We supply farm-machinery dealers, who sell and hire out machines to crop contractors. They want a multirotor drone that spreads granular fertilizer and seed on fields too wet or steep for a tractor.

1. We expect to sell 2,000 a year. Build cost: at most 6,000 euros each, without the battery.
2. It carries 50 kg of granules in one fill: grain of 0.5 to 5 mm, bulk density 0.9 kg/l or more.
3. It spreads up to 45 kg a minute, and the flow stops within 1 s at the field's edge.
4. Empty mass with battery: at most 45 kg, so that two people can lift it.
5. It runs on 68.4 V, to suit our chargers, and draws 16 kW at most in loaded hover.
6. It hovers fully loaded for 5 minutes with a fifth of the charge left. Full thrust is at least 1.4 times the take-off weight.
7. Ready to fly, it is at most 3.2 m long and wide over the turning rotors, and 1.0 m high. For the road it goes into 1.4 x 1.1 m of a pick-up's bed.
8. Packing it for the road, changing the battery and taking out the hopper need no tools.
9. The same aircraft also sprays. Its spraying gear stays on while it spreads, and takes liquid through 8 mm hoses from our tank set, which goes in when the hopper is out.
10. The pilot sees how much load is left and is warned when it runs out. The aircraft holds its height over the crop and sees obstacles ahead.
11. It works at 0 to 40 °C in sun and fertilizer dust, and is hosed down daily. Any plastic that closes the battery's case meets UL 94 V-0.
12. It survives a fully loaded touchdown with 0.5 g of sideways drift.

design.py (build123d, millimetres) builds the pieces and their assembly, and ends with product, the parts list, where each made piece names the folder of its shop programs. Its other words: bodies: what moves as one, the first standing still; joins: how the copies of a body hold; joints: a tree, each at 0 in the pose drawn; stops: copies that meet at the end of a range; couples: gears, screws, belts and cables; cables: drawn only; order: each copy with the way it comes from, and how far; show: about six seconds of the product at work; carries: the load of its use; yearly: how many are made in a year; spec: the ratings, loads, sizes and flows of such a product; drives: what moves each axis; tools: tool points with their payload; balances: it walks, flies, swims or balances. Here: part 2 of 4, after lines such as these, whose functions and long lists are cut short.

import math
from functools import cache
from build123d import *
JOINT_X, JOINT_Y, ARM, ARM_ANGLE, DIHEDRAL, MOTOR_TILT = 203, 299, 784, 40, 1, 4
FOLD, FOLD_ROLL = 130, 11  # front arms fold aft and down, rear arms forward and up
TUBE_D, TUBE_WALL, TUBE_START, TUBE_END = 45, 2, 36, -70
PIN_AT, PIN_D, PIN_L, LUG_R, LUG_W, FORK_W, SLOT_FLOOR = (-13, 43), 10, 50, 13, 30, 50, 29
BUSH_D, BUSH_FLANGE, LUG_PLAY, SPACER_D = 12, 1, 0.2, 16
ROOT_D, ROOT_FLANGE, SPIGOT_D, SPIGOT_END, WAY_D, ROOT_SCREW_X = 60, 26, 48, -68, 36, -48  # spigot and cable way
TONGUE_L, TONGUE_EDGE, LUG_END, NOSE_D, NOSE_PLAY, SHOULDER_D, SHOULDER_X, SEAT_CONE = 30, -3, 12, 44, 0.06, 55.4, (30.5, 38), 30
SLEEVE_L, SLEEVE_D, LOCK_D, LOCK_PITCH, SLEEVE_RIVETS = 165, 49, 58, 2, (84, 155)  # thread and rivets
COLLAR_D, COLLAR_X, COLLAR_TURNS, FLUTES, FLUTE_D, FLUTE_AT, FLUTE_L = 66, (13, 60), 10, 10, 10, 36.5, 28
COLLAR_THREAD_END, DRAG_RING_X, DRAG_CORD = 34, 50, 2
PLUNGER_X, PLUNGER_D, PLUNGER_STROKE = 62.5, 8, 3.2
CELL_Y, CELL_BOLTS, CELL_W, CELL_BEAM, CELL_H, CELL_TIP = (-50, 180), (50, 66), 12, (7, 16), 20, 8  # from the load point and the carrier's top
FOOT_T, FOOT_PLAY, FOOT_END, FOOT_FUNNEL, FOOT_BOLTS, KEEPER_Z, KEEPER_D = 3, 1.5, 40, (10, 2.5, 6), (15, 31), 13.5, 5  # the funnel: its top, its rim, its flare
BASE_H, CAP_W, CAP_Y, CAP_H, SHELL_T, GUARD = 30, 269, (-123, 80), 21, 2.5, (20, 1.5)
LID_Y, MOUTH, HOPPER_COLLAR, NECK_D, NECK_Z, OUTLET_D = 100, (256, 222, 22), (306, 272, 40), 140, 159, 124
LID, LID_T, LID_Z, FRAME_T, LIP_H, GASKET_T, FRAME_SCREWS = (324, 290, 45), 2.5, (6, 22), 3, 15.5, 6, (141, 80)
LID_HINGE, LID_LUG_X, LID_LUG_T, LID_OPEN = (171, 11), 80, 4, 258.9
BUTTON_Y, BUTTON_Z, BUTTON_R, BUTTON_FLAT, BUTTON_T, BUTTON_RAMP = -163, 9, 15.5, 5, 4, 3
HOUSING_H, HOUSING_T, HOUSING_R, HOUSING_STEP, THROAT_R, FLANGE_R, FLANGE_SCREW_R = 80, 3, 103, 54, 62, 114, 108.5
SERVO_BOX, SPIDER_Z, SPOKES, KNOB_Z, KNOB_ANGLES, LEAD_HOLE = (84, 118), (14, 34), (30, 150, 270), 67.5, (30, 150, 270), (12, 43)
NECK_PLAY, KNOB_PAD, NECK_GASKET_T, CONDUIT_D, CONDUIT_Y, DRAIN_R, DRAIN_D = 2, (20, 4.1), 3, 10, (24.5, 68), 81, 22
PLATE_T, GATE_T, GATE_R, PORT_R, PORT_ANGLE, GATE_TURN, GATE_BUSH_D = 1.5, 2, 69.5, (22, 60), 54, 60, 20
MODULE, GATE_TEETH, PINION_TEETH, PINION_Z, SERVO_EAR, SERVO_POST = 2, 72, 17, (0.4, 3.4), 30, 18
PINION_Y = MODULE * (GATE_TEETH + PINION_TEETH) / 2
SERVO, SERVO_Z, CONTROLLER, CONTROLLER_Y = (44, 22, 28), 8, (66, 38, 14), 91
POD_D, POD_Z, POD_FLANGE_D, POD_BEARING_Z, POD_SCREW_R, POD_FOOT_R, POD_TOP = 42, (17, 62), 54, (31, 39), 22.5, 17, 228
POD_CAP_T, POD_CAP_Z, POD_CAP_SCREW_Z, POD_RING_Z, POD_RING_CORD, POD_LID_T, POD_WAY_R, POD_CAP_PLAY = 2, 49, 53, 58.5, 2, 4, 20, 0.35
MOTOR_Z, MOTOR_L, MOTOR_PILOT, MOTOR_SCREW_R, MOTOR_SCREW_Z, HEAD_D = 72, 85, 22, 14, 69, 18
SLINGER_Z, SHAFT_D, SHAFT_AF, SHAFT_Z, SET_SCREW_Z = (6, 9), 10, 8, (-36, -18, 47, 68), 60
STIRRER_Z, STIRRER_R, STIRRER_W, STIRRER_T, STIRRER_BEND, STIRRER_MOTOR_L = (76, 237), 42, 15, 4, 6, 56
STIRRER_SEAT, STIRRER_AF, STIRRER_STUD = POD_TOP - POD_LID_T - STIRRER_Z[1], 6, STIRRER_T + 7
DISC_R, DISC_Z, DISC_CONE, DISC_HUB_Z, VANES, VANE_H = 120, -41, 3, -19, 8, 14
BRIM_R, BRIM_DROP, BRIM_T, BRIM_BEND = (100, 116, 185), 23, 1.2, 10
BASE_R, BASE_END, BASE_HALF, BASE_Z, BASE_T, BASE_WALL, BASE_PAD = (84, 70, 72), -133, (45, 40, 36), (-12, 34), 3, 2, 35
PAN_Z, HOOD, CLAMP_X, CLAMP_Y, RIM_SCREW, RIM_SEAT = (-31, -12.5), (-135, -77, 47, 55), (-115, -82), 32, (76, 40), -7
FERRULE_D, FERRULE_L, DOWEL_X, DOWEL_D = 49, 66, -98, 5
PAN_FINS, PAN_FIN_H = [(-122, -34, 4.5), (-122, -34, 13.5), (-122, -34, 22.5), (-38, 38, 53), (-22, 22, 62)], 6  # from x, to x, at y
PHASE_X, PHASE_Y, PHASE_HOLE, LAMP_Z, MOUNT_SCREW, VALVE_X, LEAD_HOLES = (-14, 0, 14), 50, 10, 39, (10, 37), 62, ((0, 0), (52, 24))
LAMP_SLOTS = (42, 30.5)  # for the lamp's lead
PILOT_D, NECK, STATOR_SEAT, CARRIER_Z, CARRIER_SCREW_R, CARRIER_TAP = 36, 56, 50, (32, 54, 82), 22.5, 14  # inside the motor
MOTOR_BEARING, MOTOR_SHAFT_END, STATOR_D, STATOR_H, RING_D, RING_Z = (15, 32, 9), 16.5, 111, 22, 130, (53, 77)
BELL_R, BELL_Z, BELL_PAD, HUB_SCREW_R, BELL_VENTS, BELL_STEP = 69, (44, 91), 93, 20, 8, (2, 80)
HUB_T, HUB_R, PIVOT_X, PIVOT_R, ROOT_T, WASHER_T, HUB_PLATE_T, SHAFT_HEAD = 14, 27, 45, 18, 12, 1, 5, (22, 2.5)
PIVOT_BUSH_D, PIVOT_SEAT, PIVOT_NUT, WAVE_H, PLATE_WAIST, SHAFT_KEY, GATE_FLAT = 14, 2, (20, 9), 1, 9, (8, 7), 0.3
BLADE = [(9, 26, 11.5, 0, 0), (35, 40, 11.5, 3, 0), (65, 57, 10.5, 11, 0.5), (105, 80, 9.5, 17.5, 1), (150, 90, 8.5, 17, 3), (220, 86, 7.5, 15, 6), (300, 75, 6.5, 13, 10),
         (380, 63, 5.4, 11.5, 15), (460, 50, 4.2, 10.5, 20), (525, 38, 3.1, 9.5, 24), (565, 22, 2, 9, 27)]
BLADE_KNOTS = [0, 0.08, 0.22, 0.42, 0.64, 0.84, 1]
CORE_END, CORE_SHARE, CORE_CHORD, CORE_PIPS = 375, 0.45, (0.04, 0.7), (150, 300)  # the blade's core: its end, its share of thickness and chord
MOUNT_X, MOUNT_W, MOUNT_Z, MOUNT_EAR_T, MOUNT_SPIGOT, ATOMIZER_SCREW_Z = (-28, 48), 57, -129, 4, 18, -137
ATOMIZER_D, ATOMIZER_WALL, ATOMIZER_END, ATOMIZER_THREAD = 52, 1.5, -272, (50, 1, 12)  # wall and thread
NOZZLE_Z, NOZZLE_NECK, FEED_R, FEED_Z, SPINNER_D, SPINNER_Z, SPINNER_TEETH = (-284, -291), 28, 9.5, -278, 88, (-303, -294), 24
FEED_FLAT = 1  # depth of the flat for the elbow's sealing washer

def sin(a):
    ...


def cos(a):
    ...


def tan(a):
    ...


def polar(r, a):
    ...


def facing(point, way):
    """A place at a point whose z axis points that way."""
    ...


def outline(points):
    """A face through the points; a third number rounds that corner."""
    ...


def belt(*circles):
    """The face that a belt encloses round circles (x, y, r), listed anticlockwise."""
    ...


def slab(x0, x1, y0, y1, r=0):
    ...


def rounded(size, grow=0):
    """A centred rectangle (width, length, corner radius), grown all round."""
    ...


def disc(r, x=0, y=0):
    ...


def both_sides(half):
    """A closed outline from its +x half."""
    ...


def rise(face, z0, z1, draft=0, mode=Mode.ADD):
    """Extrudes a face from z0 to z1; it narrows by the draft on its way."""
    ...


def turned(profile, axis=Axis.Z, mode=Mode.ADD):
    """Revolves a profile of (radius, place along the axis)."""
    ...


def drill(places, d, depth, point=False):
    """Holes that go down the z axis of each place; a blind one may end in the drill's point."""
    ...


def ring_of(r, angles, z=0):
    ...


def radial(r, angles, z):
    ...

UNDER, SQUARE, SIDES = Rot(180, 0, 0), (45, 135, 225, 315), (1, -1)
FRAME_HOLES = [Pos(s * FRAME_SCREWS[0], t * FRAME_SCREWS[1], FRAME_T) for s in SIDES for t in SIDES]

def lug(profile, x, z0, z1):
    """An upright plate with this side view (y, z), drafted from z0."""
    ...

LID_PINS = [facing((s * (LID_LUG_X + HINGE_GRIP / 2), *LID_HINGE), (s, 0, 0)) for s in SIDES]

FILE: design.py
@cache
def lid_frame_moulding():
    y, z = LID_HINGE
    with BuildPart() as p:
        rise(rounded(LID), 0, LID_Z[0], 1.5)
        rise(rounded(LID, -2.6), FRAME_T, LID_Z[0], -1.5, Mode.SUBTRACT)
        rise(rounded(MOUTH, 2.8), 1, LIP_H, 1)
        rise(rounded(MOUTH), 0, LIP_H, -1, Mode.SUBTRACT)
        for s in SIDES:
            x = s * LID_LUG_X
            rise((outline([(x - 22, LID[1] / 2 - 2), (x + 22, LID[1] / 2 - 2), (x + 8, y + 6, 1.5), (x - 8, y + 6, 1.5)]) - slab(x - LID_LUG_T / 2 - 0.35, x + LID_LUG_T / 2 + 0.35, y - 10, y + 6)).face(), 0, FRAME_T)
            rise(slab(x - 11, x + 11, BUTTON_Y - 10, 2 - LID[1] / 2, 1.5), 0, FRAME_T)
            for side in SIDES:
                add(lug(belt((LID[1] / 2 + 1, 2, 1), (y + 4.6, 2, 1), (y, z, 5.5)), x + side * (LID_LUG_T + 0.4), 1, z + 6))
            rise(disc(5.6, x, BUTTON_Y), 1, BUTTON_Z, 1)
            rise(disc(2.25, x, BUTTON_Y), 0, BUTTON_Z, -0.7, Mode.SUBTRACT)
        drill(FRAME_HOLES, 4.5, FRAME_T)
    return p.part


def make_lid_frame():
    with BuildPart() as p:
        add(lid_frame_moulding())
        drill(LID_PINS, 4.1, 14)
    return p.part


@cache
def lid_moulding():
    (z0, z1), (y, z) = LID_Z, LID_HINGE
    with BuildPart() as p:
        rise(rounded(LID, -0.2), z0, z1, 3)
        fillet(p.edges().group_by(Axis.Z)[-1], 5)
        with BuildPart(mode=Mode.SUBTRACT) as room:
            rise(rounded(LID, -0.2 - LID_T), z0, z1 - LID_T, 3)
            fillet(room.edges().group_by(Axis.Z)[-1], 5 - LID_T)
        for x in (-75, -25, 25, 75):
            rise(slab(x - 0.8, x + 0.8, -100, 100), z1 - 1, z1 - 9, 1)
        for s in SIDES:
            x, edge = s * LID_LUG_X, LID[1] / 2 - 1.8
            add(lug(belt((edge + 0.5, z0 + 0.5, 0.5), (y + 4.6, z0 + 0.5, 0.5), (y, z + 0.1, 5), (edge + 0.5, z + 4, 0.5)) + slab(edge, y + 5.1, z0, z0 + 0.5), x, z0, z1))
            rise(slab(x - 16, x + 16, BUTTON_Y + 8, -edge, 1), z0, BUTTON_Z)
    return p.part


def make_lid():
    """It swings right over and hangs against the rear yoke, so its lugs bear no stop."""
    with BuildPart() as p:
        add(lid_moulding())
        drill(LID_PINS, 4.2, 14)
    return p.part


def gasket_face():
    return (rounded(MOUTH, 5) - rounded(MOUTH, -2)).face()


def make_lid_gasket():
    with BuildPart() as p:
        rise(gasket_face(), 0, GASKET_T)
    return p.part


def make_turn_button():
    """Half a turn brings its flat toward the lid and frees it; a 15 degree ramp under that side draws the lid down."""
    with BuildPart() as p:
        for z in (0, BUTTON_T):
            rise((disc(BUTTON_R) & slab(-20, 20, -BUTTON_FLAT, 20)).face(), BUTTON_RAMP, z, 2)
        extrude(Plane.YZ * outline([(-BUTTON_FLAT, BUTTON_RAMP), (-BUTTON_FLAT, 0), (BUTTON_RAMP / tan(15) - BUTTON_FLAT, 0)]), BUTTON_R, both=True, mode=Mode.SUBTRACT)
        rise(disc(BUTTON_FLAT - 0.3), BUTTON_RAMP, 0, 2)
        for s in SIDES:
            rise(slab(s * 10.3 - 4.2, s * 10.3 + 4.2, -1.3, 1.3, 1), BUTTON_T - 1, 12, 1.5)
        Hole(2.15)
    return p.part


# ---------------------------------------------------------------- spreader

FLANGE_HOLES = ring_of(FLANGE_SCREW_R, SQUARE, HOUSING_T)
POD_FOOT_HOLES = [p * UNDER for p in ring_of(POD_FOOT_R, (90, 210, 330), SPIDER_Z[0])]
POD_TOP_HOLES = ring_of(POD_SCREW_R, SPOKES, POD_Z[1])
SOCKET_R = NECK_D / 2 + NECK_PLAY
KNOBS = radial(SOCKET_R + KNOB_PAD[1] + 0.3, KNOB_ANGLES, KNOB_Z)
POD_CAP_SCREWS = radial(POD_FLANGE_D / 2 + POD_CAP_T + POD_CAP_PLAY - 0.05, (60, 180, 300), POD_CAP_SCREW_Z)
LEAD_PLACE = facing((0, SERVO_BOX[1] - LEAD_HOLE[1] * tan(1.5), LEAD_HOLE[1]), (0, cos(1.5), sin(1.5)))
THROAT_HOLE = facing((0, THROAT_R + 8, LEAD_HOLE[1]), (0, 1, 0))


@cache
def spreader_moulding():
    t, step, neck, (z0, z1) = HOUSING_T, HOUSING_STEP, SOCKET_R, SPIDER_Z
    box = lambda inset: slab(inset - SERVO_BOX[0] / 2, SERVO_BOX[0] / 2 - inset, 40, SERVO_BOX[1] - inset, 9 - inset)
    with BuildPart() as room:
        turned([(0, 0), (HOUSING_R - 1.8, 0), (neck + 2.6, step - t), (0, step - t)])
        rise(box(t), 0, step - t, 1.5)
        turned([(0, GATE_T + 0.4), (THROAT_R + 2.9, GATE_T + 0.4), (THROAT_R + 3.1, z0), (THROAT_R + 3.7, step - t), (0, step - t)], mode=Mode.SUBTRACT)
    with BuildPart() as p:
        turned([(0, 0), (FLANGE_R, 0), (FLANGE_R, t), (HOUSING_R, t), (neck + t + 0.4, step + 2), (neck + t + 0.1, HOUSING_H), (0, HOUSING_H)])
        rise(box(0), 0, step, 1.5)
        for a in KNOB_ANGLES:
            rise(Rot(0, 0, a) * (disc(neck + KNOB_PAD[1]) & slab(neck - 2, 2 * neck, -KNOB_PAD[0] / 2, KNOB_PAD[0] / 2)).face(), HOUSING_H, step - t, -0.7)
        add(room.part, mode=Mode.SUBTRACT)
        turned([(0, 0), (THROAT_R + 0.3, 0), (THROAT_R, z0), (THROAT_R + 0.6, step), (neck, step), (neck + 0.3, HOUSING_H), (0, HOUSING_H)], mode=Mode.SUBTRACT)
        for a in SPOKES:
            rise(Rot(0, 0, a) * slab(POD_D / 2, THROAT_R + 2.6, -2.1, 2.1), z0, z1 - 1, 1)
        rise(disc(POD_D / 2 + 3.4), z0, z1, 1)
        rise(disc(POD_D / 2 + 0.05), POD_Z[0], z1, -0.6, Mode.SUBTRACT)
        drill([Pos(0, 0, POD_Z[0])], 16, t)
        drill(FLANGE_HOLES, 4.5, t)
        drill(POD_FOOT_HOLES, 3.4, t)
    return p.part


def make_spreader_housing():
    with BuildPart() as p:
        add(spreader_moulding())
        drill(KNOBS, 10, 8)
        drill([LEAD_PLACE], LEAD_HOLE[0], HOUSING_T + 1)
        drill([THROAT_HOLE], CONDUIT_D + 0.1, 10)
    return p.part


def neck_gasket_face():
    return (disc(SOCKET_R - 0.5) - disc(THROAT_R + 0.5)).face()


def make_neck_gasket():
    with BuildPart() as p:
        rise(neck_gasket_face(), 0, NECK_GASKET_T)
    return p.part


def make_conduit():
    """Takes the motors' lead across the throat into the pod, out of the granules."""
    with BuildPart() as p:
        rise((disc(CONDUIT_D / 2) - disc(CONDUIT_D / 2 - 1)).face(), *CONDUIT_Y)
    return p.part


def ports():
    r0, r1 = PORT_R
    arc = lambda r, a: Edge.make_three_point_arc(*[polar(r, a + k * PORT_ANGLE / 2) for k in (-1, 0, 1)])
    side = lambda a: Edge.make_line(polar(r0, a), polar(r1, a))
    return [Face(Wire([arc(r0, a), side(a + PORT_ANGLE / 2), arc(r1, a), side(a - PORT_ANGLE / 2)])) for a in (90, 210, 330)]


SERVO_POSTS = [Pos(s * SERVO_EAR, PINION_Y, 0) for s in SIDES]


def gate_plate_face():
    holes = [disc(GATE_BUSH_D / 2), disc(4, 0, PINION_Y), *[disc(2.25, *polar(FLANGE_SCREW_R, a)) for a in SQUARE], *[disc(2.1, s * SERVO_EAR, PINION_Y) for s in SIDES]]
    holes += [disc(DRAIN_D / 2, *polar(DRAIN_R, a)) for a in range(130, 420, 20)] + [disc(5, *polar(DRAIN_R - 6, a)) for a in (78, 90, 102)]  # fines fall out from under the teeth
    return (disc(FLANGE_R) + slab(-SERVO_BOX[0] / 2, SERVO_BOX[0] / 2, 0, SERVO_BOX[1], 9) - ports() - holes).face()


def make_gate_plate():
    with BuildPart() as p:
        rise(gate_plate_face(), 0, PLATE_T)
    return p.part


def tooth(teeth, angle):
    """One involute tooth, 20 degrees, with 0.3 of backlash in the pair."""
    r = MODULE * teeth / 2
    base, tip, root = r * cos(20), r + MODULE, r - 1.25 * MODULE
    inv = lambda radius: math.degrees(math.sqrt((radius / base) ** 2 - 1) - math.acos(base / radius))
    half = lambda radius: 90 / teeth - math.degrees(0.075 / r) + inv(r) - inv(radius)
    start = max(base, root)
    flank = lambda s: [polar(q, angle + s * half(q)) for q in (start, (2 * start + tip) / 3, tip)]
    foot = lambda s: polar(root - 1, angle + s * half(start))
    return Face(Wire([*[e for s in SIDES for e in (Edge.make_line(foot(s), flank(s)[0]), Edge.make_three_point_arc(*flank(s)))], Edge.make_line(flank(1)[2], flank(-1)[2]), Edge.make_line(foot(1), foot(-1))]))


def gate_face():
    teeth = [tooth(GATE_TEETH, 90 + (k + 0.5) * 360 / GATE_TEETH) for k in range(-15, 3)]
    return (disc(GATE_R) + [t if t.normal_at().Z > 0 else -t for t in teeth] - ports() - disc(GATE_BUSH_D / 2 + 0.15)).face()


def make_gate():
    with BuildPart() as p:
        rise(gate_face(), 0, GATE_T)
    return p.part


def flatted(d, across, both=True):
    """A round with one flat, or two."""
    return (disc(d / 2) & (slab(-across / 2, across / 2, -d, d) if both else slab(-d, across - d / 2, -d, d))).face()


def pinion_face():
    teeth = [tooth(PINION_TEETH, 270 + k * 360 / PINION_TEETH) for k in range(PINION_TEETH)]
    return (disc(MODULE * (PINION_TEETH / 2 - 1.25)) + [t if t.normal_at().Z > 0 else -t for t in teeth] - flatted(6.1, 5.1, False)).face()


def make_pinion():
    with BuildPart() as p:
        rise(pinion_face(), 0, PINION_Z[1] - PINION_Z[0])
    return p.part


def pod_body_blank():
    (z0, z1), r, f, seat, hub = POD_Z, POD_D / 2, POD_FLANGE_D / 2, POD_BEARING_Z[0], SPIDER_Z[1]
    floor, half = f - 0.7 * POD_RING_CORD, 0.7 * POD_RING_CORD
    return [(11.4, z0), (r - 0.5, z0), (r, z0 + 0.5), (r, hub + 0.5), (f + POD_CAP_T, hub + 2.5), (f + POD_CAP_T, POD_CAP_Z), (f, POD_CAP_Z),
            (f, POD_RING_Z - half), (floor, POD_RING_Z - half), (floor, POD_RING_Z + half), (f, POD_RING_Z + half), (f, z1 - 0.5), (f - 0.5, z1),
            (13.5, z1), (12.995, z1 - 0.5), (12.995, seat), (11, seat), (11, z0 + 0.4)]


POD_WAYS = [(facing((0, POD_FLANGE_D / 2 + POD_CAP_T, LEAD_HOLE[1]), (0, 1, 0)), CONDUIT_D + 0.1, 8.5), (Pos(0, POD_WAY_R, POD_Z[1]), 8, POD_Z[1] - LEAD_HOLE[1] + 1)]


def make_pod_body():
    """Holds the lip seal and two 6000 bearings; the gear motor stands on it."""
    with BuildPart() as p:
        turned(pod_body_blank())
        drill(POD_FOOT_HOLES, 3, HOUSING_T + 9)
        drill(POD_TOP_HOLES + POD_CAP_SCREWS, 3, 9)
        for place, d, depth in POD_WAYS:
            drill([place], d, depth, True)
    return p.part


STIRRER_SCREWS = ring_of(MOTOR_SCREW_R, SQUARE, POD_TOP)


@cache
def pod_cap_moulding():
    z0, z1, t, lid = POD_CAP_Z, POD_TOP, POD_CAP_T, POD_TOP - POD_LID_T
    r0 = POD_FLANGE_D / 2 + POD_CAP_PLAY
    r1 = r0 - (z1 - z0) * tan(1)
    with BuildPart() as p:
        turned([(r0 + 0.5, z0), (r0 + t, z0), (r1 + t, z1, 4), (9.5, z1), (9.3, z1 + 4), (7, z1 + 4), (7, z1), (5, z1), (5, lid + 2.1), (MOTOR_PILOT / 2 + 0.05, lid + 2.1),
                (MOTOR_PILOT / 2 + 0.05, lid), (r1, lid, 1), (r0 - 0.13, POD_Z[1]), (r0, z0 + 1.2)])
        drill(STIRRER_SCREWS, 3.2, POD_LID_T)
    return p.part


def make_pod_cap():
    """Shuts both motors in, on an O-ring below and a lip seal above; the stirrer's motor hangs from its top.
    It needs no vent: flinging a whole load leaves 4 kJ of heat in motor and pod body, 10 K."""
    with BuildPart() as p:
        add(pod_cap_moulding())
        drill(POD_CAP_SCREWS, 3.2, POD_CAP_T + 1)
    return p.part


MOTOR_SCREWS = [p * UNDER for p in ring_of(MOTOR_SCREW_R, SQUARE, MOTOR_SCREW_Z)]
FLANGE_SCREWS = [p * Pos(0, 0, 3) for p in POD_TOP_HOLES]
FLANGE_NOTCH = (Pos(0, POD_WAY_R + 3.5, MOTOR_Z), 12, MOTOR_Z - POD_Z[1])


def motor_flange_blank():
    z0, z1, bore = SHAFT_Z[2] + 0.1, POD_Z[1], MOTOR_PILOT / 2 + 0.02
    return [(bore, z0), (12.6, z0), (12.97, z0 + 0.4), (12.97, z1), (POD_FLANGE_D / 2 - 1, z1), (POD_FLANGE_D / 2 - 1, z1 + 3), (18.5, z1 + 3), (18.5, MOTOR_Z), (bore + 0.4, MOTOR_Z), (bore, MOTOR_Z - 0.4)]


def make_motor_flange():
    """Takes the gear motor's pilot and four screws; its spigot keeps the bearings in, and a key reaches the set screw through a slot."""
    with BuildPart() as p:
        turned(motor_flange_blank())
        drill([q * Pos(0, 0, 30) for q in MOTOR_SCREWS], 7, 30)
        drill(MOTOR_SCREWS, 3.4, MOTOR_Z - MOTOR_SCREW_Z)
        drill(FLANGE_SCREWS, 3.4, 3)
        drill(FLANGE_NOTCH[:1], *FLANGE_NOTCH[1:])
    return p.part


def disc_shaft_blank():
    (z0, z1, z2, z3), r = SHAFT_Z, SHAFT_D / 2 + 0.005
    return [(0, z0 + 2.2), (1.27, z0), (3.2, z0), (4, z0 + 0.8), (4, z1), (r - 0.5, z1), (r, z1 + 0.5), (r, z2), (7, z2), (HEAD_D / 2, z2 + 2), (HEAD_D / 2, z3), (4.3, z3), (4, z3 - 0.3), (4, z3 - 17), (0, z3 - 19.4)]


SET_SCREW = facing((HEAD_D / 2, 0, SET_SCREW_Z), (1, 0, 0))


def make_disc_shaft():
    with BuildPart() as p:
        turned(disc_shaft_blank())
        for s in SIDES:
            rise(slab(s * SHAFT_AF / 2, s * SHAFT_D, -SHAFT_D, SHAFT_D), SHAFT_Z[1], SLINGER_Z[1], mode=Mode.SUBTRACT)
        drill([SET_SCREW], 4, 6)
    return p.part


def slinger_face():
    return (disc(13) - flatted(SHAFT_D + 0.2, SHAFT_AF + 0.2)).face()


def make_slinger():
    """Throws dust off the shaft, and keeps the gate's bush in."""
    with BuildPart() as p:
        rise(slinger_face(), 0, SLINGER_Z[1] - SLINGER_Z[0])
    return p.part


def stirrer_hole():
    return Rot(0, 0, 90) * flatted(8.1, STIRRER_AF + 0.1)


def make_stirrer():
    """A hoop over the pod. Its legs go edge first through the granules in the hopper's neck, at 30 rpm and 0.13 m/s, far above the gate."""
    r, t, drop = STIRRER_R, STIRRER_T, STIRRER_Z[0] - STIRRER_Z[1]
    with BuildPart() as p:
        extrude(Plane.XZ * outline(both_sides([(r, t, STIRRER_BEND + t), (r, drop), (r - t, drop), (r - t, 0, STIRRER_BEND)])), STIRRER_W / 2, both=True)
        rise(stirrer_hole(), 0, t, mode=Mode.SUBTRACT)
    return p.part


def make_disc():
    rim, hub, t = DISC_Z + (DISC_R - 34) * tan(DISC_CONE), DISC_HUB_Z, 3
    with BuildPart() as p:
        turned([(0, hub), (20, hub), (34, DISC_Z), (DISC_R, rim), (DISC_R, rim + t), (35.6, DISC_Z + t), (21.6, hub + t), (8.1, hub + t), (7.8, SLINGER_Z[0]), (0, SLINGER_Z[0])])
        with BuildPart() as vanes:
            for k in range(VANES):
                rise(Rot(0, 0, k * 360 / VANES) * slab(28, DISC_R - 1.5, -1.4, 1.4), DISC_Z, rim + t + VANE_H, 1)
            turned([(0, hub + 1), (20.5, hub + 1), (34.5, DISC_Z + 1), (DISC_R, rim + 1), (DISC_R, DISC_Z - 1), (0, DISC_Z - 1)], mode=Mode.SUBTRACT)
        rise(flatted(SHAFT_D + 0.15, SHAFT_AF + 0.15), hub, SLINGER_Z[0], -0.5, Mode.SUBTRACT)
    return p.part


def brim_profile():
    (r0, r1, r2), t = BRIM_R, BRIM_T
    a = math.degrees(math.atan2(BRIM_DROP, r2 - r1))
    return [(r0, 0), (r1 + t * tan(a / 2), 0, BRIM_BEND + t), (r2 + t * sin(a), t + BRIM_DROP - t * cos(a)), (r2, t + BRIM_DROP), (r1, t, BRIM_BEND), (r0, t)]


def make_brim():
    """Spun shield over the disc, drawn as it lies on the mandrel."""
    with BuildPart() as p:
        turned(brim_profile())
        drill(ring_of(FLANGE_SCREW_R, SQUARE, BRIM_T), 4.5, BRIM_T)
    return p.part


# ---------------------------------------------------------------- folding joint

ROOT_HOLES = [Rot(a + s * FOLD_ROLL, 0, 0) * Pos(ROOT_SCREW_X, 0, SPIGOT_D / 2 + 1) for a in (0, 180) for s in SIDES]
SLOT_Z = (-LUG_W / 2 - BUSH_FLANGE, LUG_W / 2 + BUSH_FLANGE + LUG_PLAY)
HINGE_SPACER_L = (FORK_W - LUG_W) / 2 - BUSH_FLANGE + 0.5


def root_blank():
    r, way, lock, bore = SPIGOT_D / 2 - 0.02, WAY_D / 2, LOCK_D / 2, NOSE_D / 2
    return [(way + 1, SPIGOT_END), (r - 1, SPIGOT_END), (r, SPIGOT_END + 1), (r, -ROOT_FLANGE), (ROOT_D / 2, -ROOT_FLANGE), (ROOT_D / 2, 0), (lock, 0), (lock, TONGUE_L - 1.2), (lock - 1.2, TONGUE_L),
            (bore, TONGUE_L), (bore, 0), (way + 1, 0), (way, -1), (way, SPIGOT_END + 1)]


def fork_face():
    x, y = PIN_AT
    return (slab(x - LUG_R, x + LUG_R, 0, y) + disc(LUG_R, x, y)).face()


def make_hinge_root():
    """Spigot for the yoke, fork for the pin, and a half-round tongue that carries the M58 x 2 thread of the lock."""
    with BuildPart() as p:
        turned(root_blank(), Axis.X)
        rise(slab(0, TONGUE_L, TONGUE_EDGE, ROOT_D), -ROOT_D, ROOT_D, mode=Mode.SUBTRACT)
        extrude(fork_face(), FORK_W / 2, both=True)
        rise(slab(-ROOT_FLANGE, 0, SLOT_FLOOR, ROOT_D), *SLOT_Z, mode=Mode.SUBTRACT)
        turned([(0, -ROOT_FLANGE - 1), (WAY_D / 2, -ROOT_FLANGE - 1), (WAY_D / 2, -1), (WAY_D / 2 + 1, 0), (0, 0)], Axis.X, Mode.SUBTRACT)
        drill([Pos(*PIN_AT, FORK_W / 2)], PIN_D, FORK_W)
        drill([Pos(*PIN_AT, FORK_W / 2)], SPACER_D, FORK_W / 2)
        drill(ROOT_HOLES, 5, 9)
    return p.part


NOSE_R = (NOSE_D - NOSE_PLAY) / 2


def on_cone(r):
    """The point of the lock's cone seat at this radius."""
    return r, SHOULDER_X[1] + (SHOULDER_D / 2 - r) / tan(SEAT_CONE)


def sleeve_blank():
    r, bore, way, (x0, x1) = SLEEVE_D / 2, TUBE_D / 2 + 0.05, WAY_D / 2, SHOULDER_X
    return [(way, 0), (SHOULDER_D / 2, 0), (SHOULDER_D / 2, LUG_END), (NOSE_R, LUG_END), (NOSE_R, x0), (SHOULDER_D / 2, x0), (SHOULDER_D / 2, x1), on_cone(r), (r, SLEEVE_L - 0.5), (r - 0.5, SLEEVE_L),
            (bore + 0.5, SLEEVE_L), (bore, SLEEVE_L - 0.5), (bore, TUBE_START), (way, TUBE_START)]


def lug_face():
    """The eye, with a heel that meets the floor of the fork when the arm is folded."""
    (x, y), reach = PIN_AT, PIN_AT[1] - SLOT_FLOOR - 3
    heel = (x + reach * cos(270 - FOLD) + 8 * cos(180 - FOLD), y + reach * sin(270 - FOLD) + 8 * sin(180 - FOLD), 3)
    return belt((x, y, LUG_R), (LUG_END - 1, y - LUG_R + 1, 1), (LUG_END - 5, y, 5), heel)


SLEEVE_HOLES = [Rot(a, 0, 0) * Pos(x, 0, SLEEVE_D / 2) for x in SLEEVE_RIVETS for a in (0, 180)]
PLUNGER_HOLE = facing((PLUNGER_X, -SLEEVE_D / 2, 0), (0, -1, 0))


def make_hinge_sleeve():
    """Its nose lies in the root's tongue; the lock collar bears on the cone of its shoulder."""
    r = NOSE_R
    with BuildPart() as p:
        turned(sleeve_blank(), Axis.X)
        extrude(Plane.YZ * (disc(SHOULDER_D) - disc(r) - slab(0, SHOULDER_D, -r, r)), LUG_END, dir=(1, 0, 0), mode=Mode.SUBTRACT)
        extrude(lug_face(), LUG_W / 2, both=True)
        extrude(slab(0, LUG_END, WAY_D / 2 + 2, PIN_AT[1] - 5), LUG_W / 2, both=True)
        turned([(0, 0), (WAY_D / 2 + 1, 0), (WAY_D / 2, 1), (0, 1)], Axis.X, Mode.SUBTRACT)
        drill([Pos(*PIN_AT, LUG_W / 2)], BUSH_D, LUG_W)
        drill(SLEEVE_HOLES, 4.1, 6)
        drill([PLUNGER_HOLE], PLUNGER_D + 0.1, 6)
    return p.part


def collar_blank():
    (x0, x1), r, neck, core = COLLAR_X, COLLAR_D / 2, SLEEVE_D / 2 + 0.1, LOCK_D / 2 - 0.541 * LOCK_PITCH
    floor, half = SLEEVE_D / 2 + 0.85 * DRAG_CORD, 0.7 * DRAG_CORD
    return [(LOCK_D / 2 + 0.5, x0), (r - 0.8, x0), (r, x0 + 0.8), (r, x1 - 2), (r - 2, x1), (neck, x1), (neck, DRAG_RING_X + half), (floor, DRAG_RING_X + half), (floor, DRAG_RING_X - half), (neck, DRAG_RING_X - half),
            on_cone(neck), on_cone(core), (core, COLLAR_THREAD_END), (LOCK_D / 2, COLLAR_THREAD_END), (LOCK_D / 2, x0 + 0.5)]


def make_lock_collar():
    """A union nut: it draws the butt faces together, while its cone centres the sleeve and its thread's flanks close the tongue on the nose, so no play is left.
    An O-ring drags on the sleeve, and the pin of a spring plunger stands behind the collar until it is pressed in."""
    with BuildPart() as p:
        turned(collar_blank(), Axis.X)
        drill([facing((COLLAR_X[1], *polar(FLUTE_AT, k * 360 / FLUTES)), (1, 0, 0)) for k in range(FLUTES)], FLUTE_D, FLUTE_L)
    return p.part


def hinge_spacer_blank():
    bore, r = PIN_D / 2 + 0.02, SPACER_D / 2 - 0.02
    return [(bore, 0), (r, 0), (r, HINGE_SPACER_L), (bore, HINGE_SPACER_L)]


def make_hinge_spacer():
    """Slides in one cheek of the fork and presses the lug against the other: 9 kN on the bushes give 20 N m of drag, against 16 N m of the folded arm at 0.5 g."""
    with BuildPart() as p:
        turned(hinge_spacer_blank())
    return p.part


# ---------------------------------------------------------------- arm end and motor

def base_plan(level, inset=0):
    """The housing's outline at its seam (0), its top (1) and its floor (2)."""
    x, y = BASE_END + 8 + (0, 2, 4)[level], BASE_HALF[level] - 8
    return belt((0, 0, BASE_R[level] - inset), (x, y, 8 - inset), (x, -y, 8 - inset))


def base_body(level, z0, z1, inset=0, floor=0):
    """The skin of one half of the housing, or the room in it, from the seam at z0."""
    with BuildPart() as p:
        loft([Pos(0, 0, z0) * base_plan(0, inset), Pos(0, 0, z1) * base_plan(level, inset)], ruled=True)
        if floor:
            split(bisect_by=Plane.XY.offset(z1 - math.copysign(floor, z1)), keep=Keep.BOTTOM if z1 > 0 else Keep.TOP)
        fillet(p.edges().group_by(Axis.Z)[-1 if z1 > 0 else 0], 4.5 - inset)
    return p.part


def saddle(reach):
    """The ferrule's way through the ribs, open toward the seam."""
    r = FERRULE_D / 2
    with BuildPart() as p:
        extrude(Plane.YZ.offset(TUBE_END) * (disc(r) + outline([(r, 0), (-r, 0), (-r - 1, -r), (r + 1, -r)])), reach, dir=(-1, 0, 0))
    return p.part


DOWEL_HOLE = Pos(DOWEL_X, 0, PAN_Z[0]) * UNDER


def ferrule_blank():
    r, bore, x0, x1 = FERRULE_D / 2, TUBE_D / 2 + 0.05, TUBE_END - FERRULE_L, TUBE_END
    return [(bore, x1), (bore, x0 + 0.5), (bore + 0.5, x0), (r - 0.5, x0), (r, x0 + 0.5), (r, x1)]


def make_tube_ferrule():
    """Bonded over the carbon tube's end, it takes the clamp's ribs. A dowel through both sets the motor's tilt and keeps the head on"""
    with BuildPart() as p:
        turned(ferrule_blank(), Axis.X)
        drill([DOWEL_HOLE], DOWEL_D + 0.1, 12)
    return p.part


CLAMP_SCREWS = [Pos(x, s * CLAMP_Y, BASE_Z[1]) for x in CLAMP_X for s in SIDES]
RIM_SCREWS = ring_of(RIM_SCREW[0], (RIM_SCREW[1], -RIM_SCREW[1]), RIM_SEAT)
CARRIER_SCREWS = [p * UNDER for p in ring_of(CARRIER_SCREW_R, SQUARE, BASE_Z[1] - BASE_T)]
MOUNT_SCREWS = [Pos(MOUNT_SCREW[0], s * MOUNT_SCREW[1], PAN_Z[0] - MOUNT_EAR_T) * UNDER for s in SIDES]
LAMP = facing((HOOD[0] + LAMP_Z * tan(3), 0, LAMP_Z), (-cos(3), 0, sin(3)))


@cache
def motor_base_casting():
    (z0, z1), t, (x0, x1, w, top) = BASE_Z, BASE_T, HOOD
    hood = lambda inset: slab(x0 + inset, x1 - inset, inset - w / 2, w / 2 - inset, 5 - inset)
    with BuildPart() as room:
        add(base_body(1, z0, z1, BASE_WALL, t))
        rise(hood(BASE_WALL), 0, top - BASE_WALL, 3)
        for x in CLAMP_X:
            rise(slab(x - 1.4, x + 1.4, -70, 70), z0, top, -0.8, Mode.SUBTRACT)
        for s in CLAMP_SCREWS:
            rise(disc(5.6, s.position.X, s.position.Y), z0, z1, -1, Mode.SUBTRACT)
        for s in RIM_SCREWS:
            rise(disc(7.5, s.position.X, s.position.Y), z0, z1, -1.5, Mode.SUBTRACT)
    with BuildPart() as p:
        add(base_body(1, z0, z1))
        with BuildPart() as block:
            rise(hood(0), 0, top, 3)
            fillet(block.edges().group_by(Axis.Z)[-1], 3)
        rise(disc(NECK / 2 + 2), z1 - 1, BASE_PAD + 0.5, 5)
        add(room.part, mode=Mode.SUBTRACT)
        add(saddle(100), mode=Mode.SUBTRACT)
        for x, z in zip(CLAMP_X, LAMP_SLOTS):
            rise(slab(x - 3.2, x + 3.2, -2.8, 2.8), FERRULE_D / 2 - 1, z, 1, Mode.SUBTRACT)
        for s in CLAMP_SCREWS:
            for z in (z0, z1):
                rise(disc(2.75, s.position.X, s.position.Y), (z0 + z1) / 2, z, -1, Mode.SUBTRACT)
        for s in SIDES:
            rise(Rot(0, 0, s * RIM_SCREW[1]) * belt((RIM_SCREW[0], 0, 4.2), (BASE_R[0] + 6, 0, 4.2)), RIM_SEAT, z1, -1.5, Mode.SUBTRACT)
        drill([Pos(0, 0, BASE_PAD + 1)], PILOT_D - 1, 6)
        drill([Pos(x, PHASE_Y, z1) for x in PHASE_X], PHASE_HOLE, t)
    return p.part


def make_motor_base():
    with BuildPart() as p:
        add(motor_base_casting())
        drill([Pos(0, 0, BASE_PAD + 1)], NECK + 6, 1)
        drill([Pos(0, 0, BASE_PAD)], PILOT_D, 5)
        drill(CARRIER_SCREWS, 5.5, 5)
        drill(RIM_SCREWS, 4.5, RIM_SEAT - BASE_Z[0])
        drill([LAMP], 5, BASE_T + 1)
    return p.part


PAN_THREADS = [*[(s.position.X, s.position.Y, 5, PAN_Z[1]) for s in CLAMP_SCREWS], *[(s.position.X, s.position.Y, 4, PAN_Z[1]) for s in RIM_SCREWS],
               *[(s.position.X, s.position.Y, 5, PAN_Z[0] + 10) for s in MOUNT_SCREWS], (VALVE_X, 0, 12, PAN_Z[0] + 10)]

@cache
def base_pan_casting():
    z0, z1 = PAN_Z
    with BuildPart() as room:
        add(base_body(2, z1, z0, BASE_WALL, BASE_WALL))
        rise(disc(DOWEL_D, DOWEL_X), 2 - FERRULE_D / 2, z0, -2, Mode.SUBTRACT)
        for x in CLAMP_X:
            rise(slab(x - 1.5, x + 1.5, -70, 70), z1, z0, -1.5, Mode.SUBTRACT)
        for x, y, d, top in PAN_THREADS:
            rise(disc(d / 2 + 2.8, x, y), top, z0, -2, Mode.SUBTRACT)
    with BuildPart() as p:
        add(base_body(2, z1, z0))
        for x0, x1, y in PAN_FINS:
            for s in SIDES:
                rise(slab(x0, x1, s * y - 1, s * y + 1), z0, z0 - PAN_FIN_H, 2)
        add(room.part, mode=Mode.SUBTRACT)
        for x, y, d, top in PAN_THREADS:
            if d > 4:
                rise(disc(d * 0.38, x, y), top, z0, 1.3, Mode.SUBTRACT)
        extrude(Plane.YZ.offset(TUBE_END) * disc(FERRULE_D / 2), 100, dir=(-1, 0, 0), mode=Mode.SUBTRACT)
        drill([Pos(x, y, z0 + BASE_WALL) for x, y in LEAD_HOLES], 6, BASE_WALL)
    return p.part


def make_base_pan():
    """Lower half of the tube clamp; washers space it from the base at the rim screws, so the clamp screws bear on the ferrule.
    The speed controller's 100 W leave by its fins, and across the filled seam by the base in the downwash: 4 W/K in all."""
    with BuildPart() as p:
        add(base_pan_casting())
        for x, y, d, top in PAN_THREADS:
            drill([Pos(x, y, top)], d, top - PAN_Z[0])
        drill([DOWEL_HOLE], DOWEL_D - 0.02, 10)
    return p.part


def carrier_blank():
    (z0, z1, z2), (_, od, w) = CARRIER_Z, MOTOR_BEARING
    b, pilot, seat = od / 2 - 0.01, PILOT_D / 2 - 0.02, STATOR_SEAT / 2
    return [(b + 0.4, z0), (pilot - 0.4, z0), (pilot, z0 + 0.4), (pilot, BASE_PAD), (NECK / 2, BASE_PAD), (NECK / 2, z1), (seat, z1), (seat, z2 - 1), (seat - 1, z2),
            (b + 0.4, z2), (b, z2 - 0.4), (b, z2 - w), (b - 2, z2 - w), (b - 2, z0 + w), (b, z0 + w), (b, z0 + 0.4)]


def make_stator_carrier():
    """Seats for two 6002 bearings."""
    with BuildPart() as p:
        turned(carrier_blank())
        drill([q * UNDER for q in ring_of(CARRIER_SCREW_R, SQUARE, BASE_PAD)], 5, CARRIER_TAP)
    return p.part


SPACER_L = CARRIER_Z[2] - CARRIER_Z[0] - 2 * MOTOR_BEARING[2]


def spacer_blank():
    return [(7.6, 0), (9.5, 0), (9.5, SPACER_L), (7.6, SPACER_L)]


def make_bearing_spacer():
    with BuildPart() as p:
        turned(spacer_blank())
    return p.part


def motor_shaft_blank():
    r, (d, h), step, end = MOTOR_BEARING[0] / 2, SHAFT_HEAD, CARRIER_Z[0] + 2.5, MOTOR_SHAFT_END
    return [(0, end), (5.2, end), (6, end + 0.8), (6, step - 2), (5.25, step - 2), (5.25, step), (r - 0.5, step), (r, step + 0.5), (r, BELL_PAD),
            (d / 2 - 0.02, BELL_PAD), (d / 2 - 0.02, BELL_PAD + h - 0.5), (d / 2 - 0.5, BELL_PAD + h), (0, BELL_PAD + h)]


def make_motor_shaft():
    """Its head centres the propeller hub; an M12 x 1 lock nut clamps bell, bearings and spacer, while a hex key in the head holds it."""
    with BuildPart() as p:
        turned(motor_shaft_blank())
        top, (across, depth) = BELL_PAD + SHAFT_HEAD[1], SHAFT_KEY
        drill([Pos(0, 0, top)], across - 0.1, depth + 2, True)
        rise(hexagon(across), top, top - depth, mode=Mode.SUBTRACT)
    return p.part


HUB_HOLES = ring_of(HUB_SCREW_R, SQUARE, BELL_PAD)
BELL_STOCK = 0.5


@cache
def bell_casting():
    (z0, z1), (step, step_z), r, seat, land = BELL_Z, BELL_STEP, BELL_R, RING_D / 2, CARRIER_Z[2] - BELL_STOCK
    with BuildPart() as p:
        turned([(6.6, land), (9.8, land), (10.8, z1 - 3), (seat - 3.5, z1 - 3), (seat - 1.4, z1 - 5), (seat - 1, RING_Z[1]), (seat - BELL_STOCK, z0), (r, z0),
                (r - 0.6, step_z), (r - 0.6 - step, step_z + 1), (r - 0.8 - step, z1 - 3.5), (r - 4 - step, z1), (HUB_R + 1.5, z1), (HUB_R, BELL_PAD + BELL_STOCK), (7, BELL_PAD + BELL_STOCK)])
        for k in range(BELL_VENTS):
            a = 45 + k * 360 / BELL_VENTS
            rise(Rot(0, 0, a) * slab(9.5, seat - 0.7, -1.5, 1.5), z1 - 2, z1 - 7, 2)
            rise(Rot(0, 0, a + 180 / BELL_VENTS) * belt((40, 0, 4), (53, 0, 6)), z1 - 3, z1, mode=Mode.SUBTRACT)  # cooling vents
        for h in HUB_HOLES:
            rise(disc(5.2, h.position.X, h.position.Y), z1 - 2, z1 - 7, 2)
            rise(disc(1.6, h.position.X, h.position.Y), z1 - 7, BELL_PAD + BELL_STOCK, -1, Mode.SUBTRACT)
    return p.part


def make_bell():
    with BuildPart() as p:
        add(bell_casting())
        r, z = MOTOR_BEARING[0] / 2 + 0.01, CARRIER_Z[2]
        turned([(0, BELL_Z[0]), (RING_D / 2 + 0.5, BELL_Z[0]), (RING_D / 2, BELL_Z[0] + 0.5), (RING_D / 2, RING_Z[1]), (14, RING_Z[1]), (14, z), (r, z), (r, BELL_PAD - 0.5), (r + 0.5, BELL_PAD),
                (HUB_R + 2, BELL_PAD), (HUB_R + 2, BELL_PAD + 1), (0, BELL_PAD + 1)], mode=Mode.SUBTRACT)
        drill(HUB_HOLES, 5, 10)
    return p.part


PIVOTS = [Rot(0, 0, a) * Pos(PIVOT_X, 0, 0) for a in (0, 180)]


def hub_face():
    return belt((PIVOT_X, 0, PIVOT_R), (0, 0, HUB_R), (-PIVOT_X, 0, PIVOT_R), (0, -0.001, HUB_R))


def make_hub():
    """Each pivot bolt and its lock nut clamp a steel bush between hub and plate. The bush sits in both and takes the blade's pull;
    the blade swings on it against 0.7 N m of drag from a wave spring and two washers."""
    with BuildPart() as p:
        rise(hub_face(), 0, HUB_T)
        drill([UNDER], SHAFT_HEAD[0], SHAFT_HEAD[1] + 0.5)
        drill([q * UNDER for q in PIVOTS], *PIVOT_NUT)
        with Locations(*[q * Pos(0, 0, HUB_T) for q in PIVOTS]):
            CounterBoreHole(4.2, PIVOT_BUSH_D / 2, PIVOT_SEAT)
        with Locations(*ring_of(HUB_SCREW_R, SQUARE, HUB_T)):
            CounterBoreHole(2.75, 4.75, HUB_T / 2)
    return p.part


def hub_plate_face():
    """Waisted, so that a key reaches the hub's screws."""
    return (slab(-PIVOT_X, PIVOT_X, -PLATE_WAIST, PLATE_WAIST) + [disc(PIVOT_R - 1, s * PIVOT_X) for s in SIDES] - [disc(4.2, s * PIVOT_X) for s in SIDES]).face()


def make_hub_plate():
    with BuildPart() as p:
        rise(hub_plate_face(), 0, HUB_PLATE_T)
        drill([q * UNDER for q in PIVOTS], PIVOT_BUSH_D, PIVOT_SEAT)
    return p.part


def blade_lines(row, hand, share=1, reach=(0, 1)):
    """Upper side, middle and lower side of a section, or of a share of its thickness and chord, from the leading edge back. hand 1 turns anticlockwise."""
    x, chord, thick, pitch, lift = row
    lines = []
    for side in (1, 0, -1):
        points = []
        for step in (0, 0.04, 0.15, 0.35, 0.6, 0.82, 1):
            f = reach[0] + step * (reach[1] - reach[0])
            y = chord * (0.42 - f)
            land = 1.4 - 0.5 * step
            body = land + (share * thick - land) * 3.08 * math.sqrt(step) * (1 - step) ** 1.5
            camber = 0.012 * pitch * chord * f * (1 - f)
            points.append(Vector(x, hand * y, lift + y * tan(pitch) + camber + side * body / 2))
        lines.append(points)
    return lines


def blade_section(top, _, bottom):
    sides = [Edge.make_spline(line, parameters=BLADE_KNOTS) for line in (top, bottom)]
    return Face(Wire([sides[0], Edge.make_line(top[-1], bottom[-1]), sides[1], Edge.make_line(bottom[0], top[0])]))


@cache
def blade_form(hand):
    with BuildPart() as p:
        loft([blade_section(*blade_lines(row, hand)) for row in BLADE])
        for s in SIDES:
            rise((disc(PIVOT_R) & slab(GATE_FLAT - PIVOT_R, PIVOT_X, -PIVOT_X, PIVOT_X)).face(), 0, s * ROOT_T / 2, 2)
        Hole(PIVOT_BUSH_D / 2 + 0.1)
    return p.part


CORE_R = PIVOT_R - 3


def core_body(hand):
    """The core, with its pips still at full length."""
    with BuildPart() as p:
        loft([blade_section(*blade_lines(row, hand, CORE_SHARE, CORE_CHORD)) for row in BLADE])
        split(bisect_by=Plane.YZ.offset(CORE_END), keep=Keep.BOTTOM)
        for s in SIDES:
            rise((disc(CORE_R) & slab(GATE_FLAT - CORE_R, PIVOT_X, -PIVOT_X, PIVOT_X)).face(), 0, s * CORE_SHARE * ROOT_T / 2, 2)
        with Locations(*[(x, 0) for x in CORE_PIPS]):
            Cylinder(2, 50)
    return p.part


def blade_core(hand):
    """The first of the blade's two shots, so that no wall is thick enough to leave voids; the pivot's pin and two pips hold it in the second mould."""
    with BuildPart() as p:
        add(core_body(hand))
        add(blade_form(hand), mode=Mode.INTERSECT)
    return p.part


def blade(hand):
    with BuildPart() as p:
        add(blade_form(hand))
        add(core_body(hand), mode=Mode.SUBTRACT)
    return p.part


def make_blade_core_ccw():
    return blade_core(1)


def make_blade_core_cw():
    return blade_core(-1)


def make_blade_ccw():
    return blade(1)


def make_blade_cw():
    return blade(-1)


# ---------------------------------------------------------------- atomizer

ATOMIZER_SCREWS = radial(ATOMIZER_D / 2, (90, 270), ATOMIZER_SCREW_Z)
SPINNER_SCREWS = [p * UNDER for p in ring_of(FEED_R, (90, 270), ATOMIZER_END - 7)]
FEED_PORT = facing((ATOMIZER_D / 2 - FEED_FLAT, 0, FEED_Z), (1, 0, 0))


@cache
def atomizer_mount_moulding():
    top, r, t = PAN_Z[0], ATOMIZER_D / 2 - ATOMIZER_WALL - 0.1, SHELL_T
    plan = lambda inset: slab(MOUNT_X[0] + inset, MOUNT_X[1] - inset, inset - MOUNT_W / 2, MOUNT_W / 2 - inset, 12 - inset)
    with BuildPart() as p:
        rise(plan(0), top, MOUNT_Z, 1)
        rise(belt(*[(MOUNT_SCREW[0], s * MOUNT_SCREW[1], 11) for s in SIDES]), top, top - MOUNT_EAR_T, 2)
        rise(disc(r), MOUNT_Z, MOUNT_Z - MOUNT_SPIGOT, 0.5)
        rise(plan(t), top, MOUNT_Z + t, 1, Mode.SUBTRACT)
        rise(disc(r - 4.2), MOUNT_Z + t, MOUNT_Z - MOUNT_SPIGOT, 0.5, Mode.SUBTRACT)
        for s in SIDES:
            rise(disc(2.75, MOUNT_SCREW[0], s * MOUNT_SCREW[1]), top - MOUNT_EAR_T, top, -1, Mode.SUBTRACT)
    return p.part


def make_atomizer_mount():
    with BuildPart() as p:
        add(atomizer_mount_moulding())
        drill(ATOMIZER_SCREWS, 4, 8)
    return p.part


def atomizer_tube_blank():
    r, (d, _, length) = ATOMIZER_D / 2, ATOMIZER_THREAD
    i = r - ATOMIZER_WALL
    return [(d / 2, ATOMIZER_END), (r, ATOMIZER_END), (r, MOUNT_Z), (i + 0.5, MOUNT_Z), (i, MOUNT_Z - 0.5), (i, ATOMIZER_END + length + 2), (d / 2, ATOMIZER_END + length + 2)]


def make_atomizer_tube():
    with BuildPart() as p:
        turned(atomizer_tube_blank())
        drill(ATOMIZER_SCREWS, 3.4, 4)
    return p.part


def feed_cap_blank():
    (d, _, length), r, z, (z1, z0) = ATOMIZER_THREAD, ATOMIZER_D / 2, ATOMIZER_END, NOZZLE_Z
    return [(2.75, z0), (NOZZLE_NECK / 2, z0), (NOZZLE_NECK / 2, z1), (r - 1.5, z1), (r, z1 + 1.5), (r, z), (d / 2 - 0.8, z), (d / 2 - 0.8, z + 2), (d / 2, z + 2), (d / 2, z + length - 0.8), (d / 2 - 0.8, z + length),
            (18.6, z + length), (18.1, z + length - 0.5), (18.1, z), (2.75, z)]


def make_feed_cap():
    """Carries the atomizer's motor and leads the liquid from the elbow onto the spinner."""
    with BuildPart() as p:
        turned(feed_cap_blank())
        drill([q * Pos(0, 0, 20) for q in SPINNER_SCREWS], 6, 20)
        drill(SPINNER_SCREWS, 3.4, 8)
        split(bisect_by=Plane(FEED_PORT), keep=Keep.BOTTOM)
        drill([FEED_PORT], 6, 8)
        drill([FEED_PORT], 3, FEED_PORT.position.X - FEED_R + 1, True)
        drill([Pos(FEED_R, 0, NOZZLE_Z[1]) * UNDER], 3, FEED_Z - NOZZLE_Z[1] + 1, True)
    return p.part


def make_spinner():
    """A dish with a ring of teeth that break the film into drops."""
    (z0, z1), r = SPINNER_Z, SPINNER_D / 2
    with BuildPart() as p:
        turned([(0, z0), (r - 2, z0), (r, z0 + 2), (r, z0 + 4.5), (r - 6, z0 + 4.5), (r - 9, z0 + 2.5), (5.5, z0 + 2.5), (5.3, z1), (0, z1)])
        for k in range(SPINNER_TEETH):
            rise(Rot(0, 0, k * 360 / SPINNER_TEETH) * slab(r - 3.6, r - 0.8, -3.6, 3.6), z0 + 4, z1, 2)
        rise(flatted(5.05, 4.55, False), z0, z1, mode=Mode.SUBTRACT)
    return p.part


# ---------------------------------------------------------------- standard parts and bought units

def hexagon(across):
    return outline([polar(across / 2 / cos(30), 60 * k) for k in range(6)])


def revolved(*profile):
    with BuildPart() as p:
        turned(profile)
    return p.part


def sleeve(bore, outside, z0, z1):
    return revolved((bore / 2, z0), (outside / 2, z0), (outside / 2, z1), (bore / 2, z1))


@cache
def screw(kind, d, length):
    """ISO 4762 cap screw, ISO 7380 button screw, or pan head tapping screw."""
    head, high = {"ISO4762": ({3: 5.5, 4: 7, 5: 8.5, 6: 10}.get(d), d), "ISO7380": ({3: 5.7, 4: 7.6, 5: 9.5, 6: 10.5, 8: 14}.get(d), 0.55 * d), "TAPPING": (1.9 * d, 0.83 * d)}[kind]
    top = {"ISO4762": [(head / 2, 0.9 * d), (0.45 * head, d)], "ISO7380": [(head / 2, 0.08 * d), (0.38 * head, 0.37 * d), (0.42 * d, high)], "TAPPING": [(head / 2, 0.48 * d), (0.33 * head, high)]}[kind]
    tip = (0.1 * d, 0.8 * d) if kind == "TAPPING" else (0.39 * d, min(0.12 * d, 0.6))
    with BuildPart() as p:
        turned([(0, -length), (tip[0], -length), (d / 2, tip[1] - length), (d / 2, 0), (head / 2, 0), *top, (0, high)])
        rise(hexagon(0.8 * d if kind == "ISO4762" else 0.62 * d), high, 0.45 * high, mode=Mode.SUBTRACT)
    return p.part


@cache
def nut(d):
    """ISO 7040 lock nut."""
    across, body, high = {4: (7, 3.2, 5), 5: (8, 4.7, 6.2), 6: (10, 5.2, 7), 8: (13, 6.8, 9.2), 12: (18, 10.8, 14.4)}[d]
    with BuildPart() as p:
        rise(hexagon(across), 0, high)
        turned([(d / 2, 0), (across / 2, 0), (0.58 * across, 0.062 * across), (0.58 * across, body - 0.062 * across), (across / 2, body), (0.43 * across, high), (d / 2, high)], mode=Mode.INTERSECT)
    return p.part


def thin_nut(d, across, high):
    with BuildPart() as p:
        rise((hexagon(across) - disc(d / 2)).face(), 0, high)
    return p.part


def bearing_rings(bore, outside, width, split):
    b, o, s = bore / 2, outside / 2, split / 2
    return (revolved((b + 0.3, 0), (s, 0), (s, width), (b + 0.3, width), (b, width - 0.3), (b, 0.3)),
            revolved((s + 0.1, 0.3), (o - 2, 0.3), (o - 2, 0), (o - 0.3, 0), (o, 0.3), (o, width - 0.3), (o - 0.3, width), (o - 2, width), (o - 2, width - 0.3), (s + 0.1, width - 0.3)))


def flanged(bore, outside, flange, t, length):
    """A bush or rivet nut; its flange lies on z = 0."""
    return revolved((bore / 2, t), (flange / 2, t), (flange / 2, 0), (outside / 2, 0), (outside / 2, -length), (bore / 2, -length))


def grommet(bore, hole, flange, wall):
    """Its flange lies on z = 0, and its lip snaps out behind the wall."""
    b, r, lip = bore / 2, hole / 2, -wall - 0.05
    return revolved((b, 1.5), (flange / 2, 1.5), (flange / 2, 0), (r, 0), (r, lip), (r + 0.6, lip), (r - 0.3, lip - 1.5), (b, lip - 1.5))


def rivet(d, grip):
    return revolved((0, 2.4), (2.2, 1.7), (3.5, 0), (d / 2, 0), (d / 2, -grip), (3.5, -grip), (2.2, -grip - 1.7), (0, -grip - 2.4))


def lock_pin(d, grip, head):
    """Ball-lock pin with a push button in its head; the balls, drawn as a ring, stand out behind the grip."""
    r = d / 2 - 0.03
    return revolved((0, -grip - 6), (r - 0.6, -grip - 6), (r, -grip - 5), (r, -grip - 2), (r + 0.5, -grip - 1), (r, -grip), (r, 0), (r + 1, 0), (r + 1, 8), (head / 2, 10), (head / 2, 13), (3, 13), (3, 16), (0, 16))


def index_plunger():
    """Its pin is sprung out, and a quarter turn parks it when pulled."""
    with BuildPart() as p:
        turned([(0, -12), (2, -12), (2.5, -11.5), (2.5, -4.5), (5, -4.5), (5, 7), (10.5, 11), (10.5, 17), (8, 20), (0, 20)])
        rise(hexagon(12), 0, 5)
    return p.part


def lock_plunger():
    r, floor = PLUNGER_D / 2, -4.8 - PLUNGER_STROKE
    return (revolved((2.05, 0), (r, 0), (r, floor - 1.5), (0, floor - 1.5), (0, floor), (2.6, floor), (2.6, -1.5), (2.05, -1.5)),
            revolved((0, 3.4), (1.4, 3.4), (2, 2.8), (2, -1.5), (2.55, -1.5), (2.55, -4.8), (0, -4.8)))


def shoulder_screw():
    with BuildPart() as p:
        r, end = PIN_D / 2 - 0.01, -PIN_L - 13
        turned([(0, end), (3.3, end), (4, end + 0.7), (4, -PIN_L), (r, -PIN_L), (r, 0), (8, 0), (8, 6.4), (7.4, 7), (0, 7)])
        rise(hexagon(5), 7, 3, mode=Mode.SUBTRACT)
    return p.part


def o_ring(bore, cord):
    with BuildPart() as p:
        Torus((bore + cord) / 2, cord / 2)
    return p.part


def block(x, y, z, r=2):
    """A sealed module that stands on z = 0."""
    with BuildPart() as p:
        rise(rounded((x, y, r)), 0, z)
        chamfer(p.edges().group_by(Axis.Z)[-1], min(1, r / 2))
    return p.part


def eared(x, y, z, ear, hole, t, at=0):
    """A module with two ears, whose holes lie at +-ear."""
    with BuildPart() as p:
        add(block(x, y, z, 3))
        rise(belt((ear, 0, hole + 1), (-ear, 0, hole + 1)), at, at + t)
        drill([Pos(s * ear, 0, at + t) for s in SIDES], hole, t)
    return p.part


def arm_tube():
    with BuildPart() as p:
        turned([(TUBE_D / 2 - t, x) for t, x in ((0, TUBE_START + 0.3), (0, ARM + TUBE_END), (TUBE_WALL, ARM + TUBE_END), (TUBE_WALL, TUBE_START + 0.3))], Axis.X)
        drill([joint.inverse() * head * DOWEL_HOLE for joint, head in zip(HINGES, HEADS)], DOWEL_D + 0.1, 12)  # one for each arm's place
        drill(SLEEVE_HOLES, 4.1, 6)
        drill([PLUNGER_HOLE], PLUNGER_D + 0.1, 6)
    return p.part


def stator():
    """36 wound teeth on a spoked hub."""
    z, bore = CARRIER_Z[1], STATOR_SEAT / 2 + 0.03
    with BuildPart() as p:
        turned([(bore, z + 0.4), (bore + 0.4, z), (40, z), (40, z + STATOR_H), (bore, z + STATOR_H)])
        with Locations((0, 0, z + STATOR_H / 2)):
            with PolarLocations(46, 36):
                Box(13, 6.4, STATOR_H + 10)
            with PolarLocations(STATOR_D / 2 - 1.6, 36):
                Box(3, 7.6, STATOR_H)
        drill(ring_of(33, range(0, 360, 45), z + STATOR_H), 9, STATOR_H)
    return p.part


def magnet_ring():
    """A steel ring with 42 magnets."""
    r = RING_D / 2 - 0.04
    with BuildPart() as p:
        turned([(60, RING_Z[0]), (r, RING_Z[0]), (r, RING_Z[1] - 0.4), (r - 0.4, RING_Z[1]), (60, RING_Z[1])])
        with Locations((0, 0, sum(RING_Z) / 2)), PolarLocations(STATOR_D / 2 + 2.8, 42):
            Box(4, 7, STATOR_H)
    return p.part


def flat_shaft(d, z0, z1, flat, across, top, angles=(0,)):
    """A motor's shaft with one flat or two from z0, and an M4 end down to z1."""
    with BuildPart() as p:
        rise(disc(d / 2), z0, top)
        for a in angles:
            rise(Rot(0, 0, a) * slab(d / 2 - (d - across) / len(angles), d, -d, d), z0, flat, mode=Mode.SUBTRACT)
        if z1 < z0:
            rise(disc(2), z0, z1)
    return p.part


def motor_case(d, length, bore, holes):
    with BuildPart() as p:
        turned([(bore / 2 + 0.05, 0), (d / 2 - 0.5, 0), (d / 2, 0.5), (d / 2, length - 1), (d / 2 - 1, length), (0, length), (0, 20.1), (bore / 2 + 0.05, 20.1)])
        if holes:
            drill([q * UNDER for q in holes], 3, 7)
    return p.part


def gear_motor(length):
    """The usual face of a 36 mm planetary gearbox: a 22 mm pilot and four M3 holes on 28."""
    with BuildPart() as p:
        add(motor_case(36, length, 8, [Pos(q.position.X, q.position.Y) for q in MOTOR_SCREWS]))
        add(sleeve(8.1, MOTOR_PILOT, -2, 0))
    return p.part


def gate_servo():
    with BuildPart() as p:
        add(eared(*SERVO, SERVO_EAR, 3.4, 2.5, SERVO_POST - PLATE_T - SERVO_Z))
        drill([UNDER], 6.1, 10.1)
    return p.part


def servo_output():
    with BuildPart() as p:
        add(flat_shaft(6, PINION_Z[0] + 0.1, PINION_Z[0] + 0.1, PINION_Z[1], 5, 18))
        drill([Pos(0, 0, PINION_Z[0]) * UNDER], 3, 9)
    return p.part


def load_cell():
    """A bending beam along y, bolted down at one end only, so that the frame's flexing doesn't reach it; its tip has a slot for the keeper."""
    w, (z0, z1), tip, (y0, y1) = CELL_W / 2, CELL_BEAM, CELL_TIP, CELL_BOLTS
    with BuildPart() as p:
        rise(slab(-w, w, -tip, tip), z0, CELL_H)
        chamfer(p.edges().group_by(Axis.Z)[-1], 2.5)
        rise(slab(-w, w, 0, y0), z0, z1)
        rise(slab(-9, 9, y0 - 7, y1 + 7, 2), 0, z1)
        drill([Pos(0, y, z1) for y in CELL_BOLTS], 5.5, z1)
        extrude(Plane.YZ * belt(*[(s * FOOT_PLAY, KEEPER_Z, KEEPER_D / 2 + 1) for s in SIDES]), w, both=True, mode=Mode.SUBTRACT)
    return p.part
